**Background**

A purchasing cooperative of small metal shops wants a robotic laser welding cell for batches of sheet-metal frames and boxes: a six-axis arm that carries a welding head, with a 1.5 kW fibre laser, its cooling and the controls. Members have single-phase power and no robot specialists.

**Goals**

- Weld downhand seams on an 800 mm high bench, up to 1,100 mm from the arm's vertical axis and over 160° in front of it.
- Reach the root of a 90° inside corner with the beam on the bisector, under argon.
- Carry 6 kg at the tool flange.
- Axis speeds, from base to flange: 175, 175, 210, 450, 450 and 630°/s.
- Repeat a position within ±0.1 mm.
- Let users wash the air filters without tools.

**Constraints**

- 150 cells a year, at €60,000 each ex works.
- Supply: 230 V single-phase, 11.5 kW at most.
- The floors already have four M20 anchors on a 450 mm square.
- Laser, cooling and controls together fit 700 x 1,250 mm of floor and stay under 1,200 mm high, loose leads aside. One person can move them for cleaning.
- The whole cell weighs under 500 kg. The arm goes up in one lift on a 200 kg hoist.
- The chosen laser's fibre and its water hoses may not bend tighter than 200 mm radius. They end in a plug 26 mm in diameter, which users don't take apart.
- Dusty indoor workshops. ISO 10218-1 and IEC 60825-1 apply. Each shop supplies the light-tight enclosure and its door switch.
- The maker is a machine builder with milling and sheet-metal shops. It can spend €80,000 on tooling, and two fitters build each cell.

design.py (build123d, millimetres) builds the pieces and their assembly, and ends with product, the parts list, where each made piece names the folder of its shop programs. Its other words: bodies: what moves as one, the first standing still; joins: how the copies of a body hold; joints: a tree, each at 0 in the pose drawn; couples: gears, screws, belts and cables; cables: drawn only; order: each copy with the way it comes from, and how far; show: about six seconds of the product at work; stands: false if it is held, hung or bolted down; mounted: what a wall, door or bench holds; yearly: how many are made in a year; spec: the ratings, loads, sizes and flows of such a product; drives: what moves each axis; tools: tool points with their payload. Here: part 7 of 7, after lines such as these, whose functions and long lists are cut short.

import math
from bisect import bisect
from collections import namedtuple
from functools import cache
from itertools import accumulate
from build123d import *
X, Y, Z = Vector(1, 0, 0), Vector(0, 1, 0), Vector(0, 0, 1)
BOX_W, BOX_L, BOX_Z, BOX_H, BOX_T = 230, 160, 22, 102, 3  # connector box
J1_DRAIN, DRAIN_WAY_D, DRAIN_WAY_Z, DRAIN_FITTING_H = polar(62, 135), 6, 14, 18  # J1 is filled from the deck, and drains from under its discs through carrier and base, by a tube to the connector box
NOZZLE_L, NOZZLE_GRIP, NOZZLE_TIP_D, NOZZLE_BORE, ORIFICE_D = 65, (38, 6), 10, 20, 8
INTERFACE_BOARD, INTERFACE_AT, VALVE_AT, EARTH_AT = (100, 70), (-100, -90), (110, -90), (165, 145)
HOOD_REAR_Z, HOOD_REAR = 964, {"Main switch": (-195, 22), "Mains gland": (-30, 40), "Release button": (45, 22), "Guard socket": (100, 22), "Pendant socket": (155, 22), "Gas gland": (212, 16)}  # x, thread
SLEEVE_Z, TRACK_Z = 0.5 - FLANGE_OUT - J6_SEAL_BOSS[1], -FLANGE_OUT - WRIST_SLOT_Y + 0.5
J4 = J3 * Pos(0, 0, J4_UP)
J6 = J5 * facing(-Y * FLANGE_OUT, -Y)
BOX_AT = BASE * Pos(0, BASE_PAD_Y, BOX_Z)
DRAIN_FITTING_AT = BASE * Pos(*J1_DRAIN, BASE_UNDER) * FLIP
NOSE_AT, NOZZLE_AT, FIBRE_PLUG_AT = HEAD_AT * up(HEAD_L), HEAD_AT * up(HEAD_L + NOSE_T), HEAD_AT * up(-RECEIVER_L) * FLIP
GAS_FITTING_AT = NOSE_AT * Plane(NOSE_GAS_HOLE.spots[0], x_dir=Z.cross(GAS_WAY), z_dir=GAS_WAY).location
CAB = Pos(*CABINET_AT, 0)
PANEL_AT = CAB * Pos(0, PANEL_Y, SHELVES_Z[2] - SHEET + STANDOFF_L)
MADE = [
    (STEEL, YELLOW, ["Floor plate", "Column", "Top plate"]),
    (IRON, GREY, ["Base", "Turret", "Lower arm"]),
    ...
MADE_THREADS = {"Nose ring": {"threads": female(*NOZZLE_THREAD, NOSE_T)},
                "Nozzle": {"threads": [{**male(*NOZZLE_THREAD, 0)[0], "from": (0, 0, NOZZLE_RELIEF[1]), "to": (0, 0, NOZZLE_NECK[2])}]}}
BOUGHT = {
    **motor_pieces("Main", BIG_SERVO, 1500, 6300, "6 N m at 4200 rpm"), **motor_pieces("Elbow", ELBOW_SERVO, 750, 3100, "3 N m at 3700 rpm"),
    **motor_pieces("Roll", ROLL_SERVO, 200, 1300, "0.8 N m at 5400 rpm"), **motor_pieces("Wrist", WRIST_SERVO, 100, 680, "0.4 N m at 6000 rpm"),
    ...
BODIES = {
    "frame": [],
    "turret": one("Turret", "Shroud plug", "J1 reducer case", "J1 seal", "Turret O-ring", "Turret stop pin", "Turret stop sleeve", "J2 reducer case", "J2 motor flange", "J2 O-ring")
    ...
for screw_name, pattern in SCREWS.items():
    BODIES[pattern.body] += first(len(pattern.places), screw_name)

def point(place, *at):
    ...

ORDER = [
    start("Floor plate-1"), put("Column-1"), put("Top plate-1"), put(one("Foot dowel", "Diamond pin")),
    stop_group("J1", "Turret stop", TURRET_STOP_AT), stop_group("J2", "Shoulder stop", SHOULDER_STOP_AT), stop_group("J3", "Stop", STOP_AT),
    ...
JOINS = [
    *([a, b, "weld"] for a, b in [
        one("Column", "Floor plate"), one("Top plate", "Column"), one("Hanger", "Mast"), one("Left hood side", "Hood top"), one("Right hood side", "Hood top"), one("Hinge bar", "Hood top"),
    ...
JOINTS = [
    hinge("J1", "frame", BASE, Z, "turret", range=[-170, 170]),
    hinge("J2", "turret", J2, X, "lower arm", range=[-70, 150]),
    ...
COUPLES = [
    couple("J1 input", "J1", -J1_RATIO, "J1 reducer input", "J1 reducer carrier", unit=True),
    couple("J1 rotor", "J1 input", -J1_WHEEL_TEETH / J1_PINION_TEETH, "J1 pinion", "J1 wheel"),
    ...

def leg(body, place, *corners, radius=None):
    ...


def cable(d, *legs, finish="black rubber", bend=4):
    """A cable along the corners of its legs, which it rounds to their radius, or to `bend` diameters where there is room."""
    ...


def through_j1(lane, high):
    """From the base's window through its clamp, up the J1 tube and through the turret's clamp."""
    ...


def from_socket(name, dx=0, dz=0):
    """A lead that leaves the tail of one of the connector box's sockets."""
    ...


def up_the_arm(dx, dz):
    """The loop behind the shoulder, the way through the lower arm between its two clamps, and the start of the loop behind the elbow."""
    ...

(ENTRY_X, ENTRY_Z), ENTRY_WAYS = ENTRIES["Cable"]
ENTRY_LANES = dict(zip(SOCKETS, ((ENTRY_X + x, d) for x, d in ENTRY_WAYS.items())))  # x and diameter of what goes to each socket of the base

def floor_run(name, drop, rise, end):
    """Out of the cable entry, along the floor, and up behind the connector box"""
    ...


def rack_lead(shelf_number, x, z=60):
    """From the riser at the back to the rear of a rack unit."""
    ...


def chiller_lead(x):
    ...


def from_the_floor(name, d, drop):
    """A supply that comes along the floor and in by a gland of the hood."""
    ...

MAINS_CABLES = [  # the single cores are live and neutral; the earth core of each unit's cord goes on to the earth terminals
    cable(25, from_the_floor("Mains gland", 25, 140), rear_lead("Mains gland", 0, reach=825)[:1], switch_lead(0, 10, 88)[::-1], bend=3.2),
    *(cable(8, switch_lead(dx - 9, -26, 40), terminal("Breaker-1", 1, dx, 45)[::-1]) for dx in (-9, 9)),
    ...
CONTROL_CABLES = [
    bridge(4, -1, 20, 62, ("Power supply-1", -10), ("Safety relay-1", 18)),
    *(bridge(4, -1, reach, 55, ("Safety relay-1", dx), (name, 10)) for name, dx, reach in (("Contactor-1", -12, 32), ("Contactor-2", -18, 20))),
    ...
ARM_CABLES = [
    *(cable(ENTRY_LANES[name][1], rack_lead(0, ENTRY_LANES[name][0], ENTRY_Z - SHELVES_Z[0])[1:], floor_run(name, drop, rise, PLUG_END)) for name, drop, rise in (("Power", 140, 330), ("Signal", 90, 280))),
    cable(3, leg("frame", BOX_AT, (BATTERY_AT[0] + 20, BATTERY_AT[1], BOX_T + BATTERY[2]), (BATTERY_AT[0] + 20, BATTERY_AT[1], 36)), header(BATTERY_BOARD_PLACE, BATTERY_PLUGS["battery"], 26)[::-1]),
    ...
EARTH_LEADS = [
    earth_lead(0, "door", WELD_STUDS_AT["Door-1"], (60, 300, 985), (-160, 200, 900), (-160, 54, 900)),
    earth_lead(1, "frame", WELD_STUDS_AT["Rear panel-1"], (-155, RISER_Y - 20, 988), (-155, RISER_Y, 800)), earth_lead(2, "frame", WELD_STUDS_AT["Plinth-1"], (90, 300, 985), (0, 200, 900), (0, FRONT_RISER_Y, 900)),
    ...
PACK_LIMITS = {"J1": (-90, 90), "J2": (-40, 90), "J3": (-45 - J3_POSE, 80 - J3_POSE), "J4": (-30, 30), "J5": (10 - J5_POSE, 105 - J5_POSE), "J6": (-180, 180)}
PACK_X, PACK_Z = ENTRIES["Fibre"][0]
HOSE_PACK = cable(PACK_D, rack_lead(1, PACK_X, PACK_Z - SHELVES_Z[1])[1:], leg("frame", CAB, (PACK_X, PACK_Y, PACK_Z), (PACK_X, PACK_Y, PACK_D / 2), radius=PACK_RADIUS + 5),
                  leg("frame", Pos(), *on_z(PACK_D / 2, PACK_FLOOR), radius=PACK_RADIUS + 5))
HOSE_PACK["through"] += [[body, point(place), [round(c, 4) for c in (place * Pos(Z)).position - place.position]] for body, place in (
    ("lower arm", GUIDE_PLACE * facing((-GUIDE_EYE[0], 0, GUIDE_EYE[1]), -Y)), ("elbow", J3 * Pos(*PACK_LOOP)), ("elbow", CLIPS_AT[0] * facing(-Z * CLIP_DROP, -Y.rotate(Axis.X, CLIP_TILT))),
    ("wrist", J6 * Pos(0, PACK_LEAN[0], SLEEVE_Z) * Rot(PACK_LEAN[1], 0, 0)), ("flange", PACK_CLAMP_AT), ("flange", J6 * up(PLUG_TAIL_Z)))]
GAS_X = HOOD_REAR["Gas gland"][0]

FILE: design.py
PROCESS_LINES = [
    HOSE_PACK,
    *(cable(6, rack_lead(1, x, 30)[::-1], chiller_lead(x), finish="blue plastic") for x in (PACK_X - 22, PACK_X - 32)),  # the plug's water joins the pack at the source
    cable(8, leg("frame", DRAIN_FITTING_AT, Z * DRAIN_FITTING_H, Z * 59), leg("frame", BOX_AT, (-28, -50, 46), (-28, 15, 46), (-70, 70, 40)), from_socket("Drain")[::-1], finish="white plastic", bend=3.3),
    *(cable(12, rack_lead(1, x, 30)[::-1], chiller_lead(x), finish="blue plastic") for x in (94, 111)),
    cable(10, from_the_floor("Gas gland", 10, 90), leg("frame", CAB, (GAS_X, 870, HOOD_REAR_Z)), leg("frame", PANEL_AT, (GAS_X, 130, 20), (GAS_X, VALVE_AT[1], 20), (VALVE_AT[0] + 40, VALVE_AT[1], 20)), finish="black plastic"),
    cable(6, leg("frame", PANEL_AT, (VALVE_AT[0], VALVE_AT[1] + 20, 20), (VALVE_AT[0], VALVE_AT[1] + 50, 20), (200, VALVE_AT[1] + 70, 40)),
          leg("frame", CAB, (200, 940, 899), (200, 940, ENTRY_Z), (ENTRY_LANES["Gas"][0], 940, ENTRY_Z)), floor_run("Gas", 185, 380, BOX_L + 12), finish="black plastic"),
    cable(6, from_socket("Gas"), through_j1("gas", 385), up_the_arm(-6, 6), leg("elbow", J4, (-60, 230, 0), (0, 150, 0)), leg("forearm", J4, (0, -470, 0)),  # the gas goes through the hollow wrist, beside the pack
          leg("wrist", J6, (0, -12, TRACK_Z - 30), (0, -12, TRACK_Z + 12)), leg("flange", J6, (14, -10, -5), (14, -10, 80), (16, -48, 170), (-27, -47, 300)), leg("flange", GAS_FITTING_AT, (0, -50, 9), (0, -18, 9)), finish="black plastic")]


def drive(joint, motor, n, rated, peak, speed, **more):
    return {"joint": joint, "by": [f"{motor} stator-{n}", f"{motor} rotor-{n}"], "rated": rated, "peak": peak, "speed": speed, "brake": True, **more}


product = {
    "name": "Robotic laser welding cell",
    "yearly": 150,
    "pieces": {**{name: {"folder": name.lower().replace(" ", "_"), "material": material, "finish": finish, **MADE_THREADS.get(name, {})} for material, finish, names in MADE for name in names}, **BOUGHT},
    "bodies": BODIES,
    "joins": JOINS,
    "joints": JOINTS,
    "couples": COUPLES,
    # The lesser of motor x ratio x efficiency (0.8 cycloidal, 0.7 strain wave) and the reducer's rating. Motors: 4.77, 2.39, 0.64 and 0.32 N m, three times that at peak.
    "drives": [drive("J1", "Main", 1, 400, 1100, 175), drive("J2", "Main", 2, 530, 1500, 175), drive("J3", "Elbow", 1, 167, 412, 210),
               drive("J4", "Roll", 1, 22, 48, 450), drive("J5", "Wrist", 1, 15, 29, 450), drive("J6", "Wrist", 2, 9, 21, 630, **{"with": "J5"})],
    "tools": [{"on": "Tool flange-1", "at": point(J6), "payload_kg": 6}],
    # Rails. 230 V, 50 A: mains cord, lockable main switch, 63 A breaker. From there two contactors in series feed the laser source (24 A) and the servo drives (13 A), each through its own breaker;
    # the service breakers feed chiller (12 A), controller logic (1 A) and power supply (1 A), which stay on at a stop.
    # Earth: from the terminals to a stud on panel, plinth, top shelf, rear panel, hood, console, lid and door; through the power socket to the connector box and on to its cover;
    # by a core of each motor lead to turret, elbow and forearm; and from the junction box to a screw in a bare boss of the lower arm.
    # 24 V, 10 A: the power supply; it feeds the safety relay, touch screen, fan (0.25 A) and interface board. 3.6 V, 0.2 mA: the battery pack, through the battery board.
    # Motors: six servo drives in the controller, 200 V. J1 and J2 (25 A peak) have 9 mm leads from the power socket, J3 (13 A), J4 (5 A), J5 and J6 (3 A) share the 12 mm trunk to the junction box.
    # Brakes: 24 V, 1 A at most, from six outputs of the controller, on a pair in each motor lead. With the drives off, the release button frees the brake that is chosen on the pendant.
    # Encoders: 5 V, 0.1 A and a serial pair each, from the signal socket by way of the battery board; J1 and J2 have 6 mm leads, J3 to J6 share the 9 mm trunk.
    # Emission warning: two monitored outputs of the safety relay, 24 V 0.05 A, light a lamp on the console and one on the mast (by the controller's arm cable, the trunk and the junction box).
    # It closes the laser's interlock 3 s after both are lit, and opens it if either stops drawing current.
    # The arm's leads are torsion cable for 720 degrees a metre: they twist between J1's two clamps and on into the loop behind the shoulder, and along the 400 of J4's bore.
    # Stops: both stop buttons, the pendant's enabling switch, the guard socket (cell door or light curtain), key switch and door switch are inputs of the safety relay; the third push button resets it.
    # It opens the laser's interlock at once, has the drives brake on their path, and 0.5 s later drops their safe torque off and both contactors (stop category 1).
    # Control: touch screen and pendant have data leads to the controller, and this one to the laser source (0 to 10 V power, modulation).
    # The interface board switches gas valve (0.2 A) and laser enable, and reads two push buttons, the chiller's alarm and the laser's fault contact.
    "cables": MAINS_CABLES + CONTROL_CABLES + ARM_CABLES + EARTH_LEADS + PROCESS_LINES,
    "order": ORDER,
    "show": [
        {"move": {"J1": -30, "J2": -5, "J3": -10, "J4": -25, "J5": 45, "J6": PACK_LIMITS["J6"][0]}, "seconds": 1.2},
        {"move": {"J1": -25, "J2": 22, "J3": -30, "J4": 12, "J5": 72, "J6": -40}, "seconds": 1.3},
        {"move": {"J1": -5, "J2": 12, "J3": -19, "J4": 0, "J5": 72, "J6": 0}, "seconds": 1.2, "steady": True},
        {"move": {"J1": 15, "J2": 16, "J3": -24, "J4": -12, "J5": 76, "J6": 40}, "seconds": 1.2, "steady": True},
        {"move": {"J1": 10, "J2": 0, "J3": -10, "J4": 25, "J5": 45, "J6": PACK_LIMITS["J6"][1]}, "seconds": 1.2},
        {"move": {"J1": 0, "J2": 0, "J3": 0, "J4": 0, "J5": 0, "J6": 0}, "seconds": 1.5}],
    "stands": False,  # the pedestal is anchored; the cabinet stands apart from it on its castors
    "mounted": ["Floor plate-1"],
    "spec": {"grams": 468000,  # an estimate: arm 170 kg, pedestal 70, cabinet 200, controller 18, long leads and the wall's kit 10
             "volts": 230, "watts": 11500, "flows": [{"of": "argon", "bar": 0.5, "in": point(GAS_FITTING_AT, 0, 0, -10), "out": point(NOZZLE_AT, 0, 0, NOZZLE_L - 2), "bore": 4}]},
}
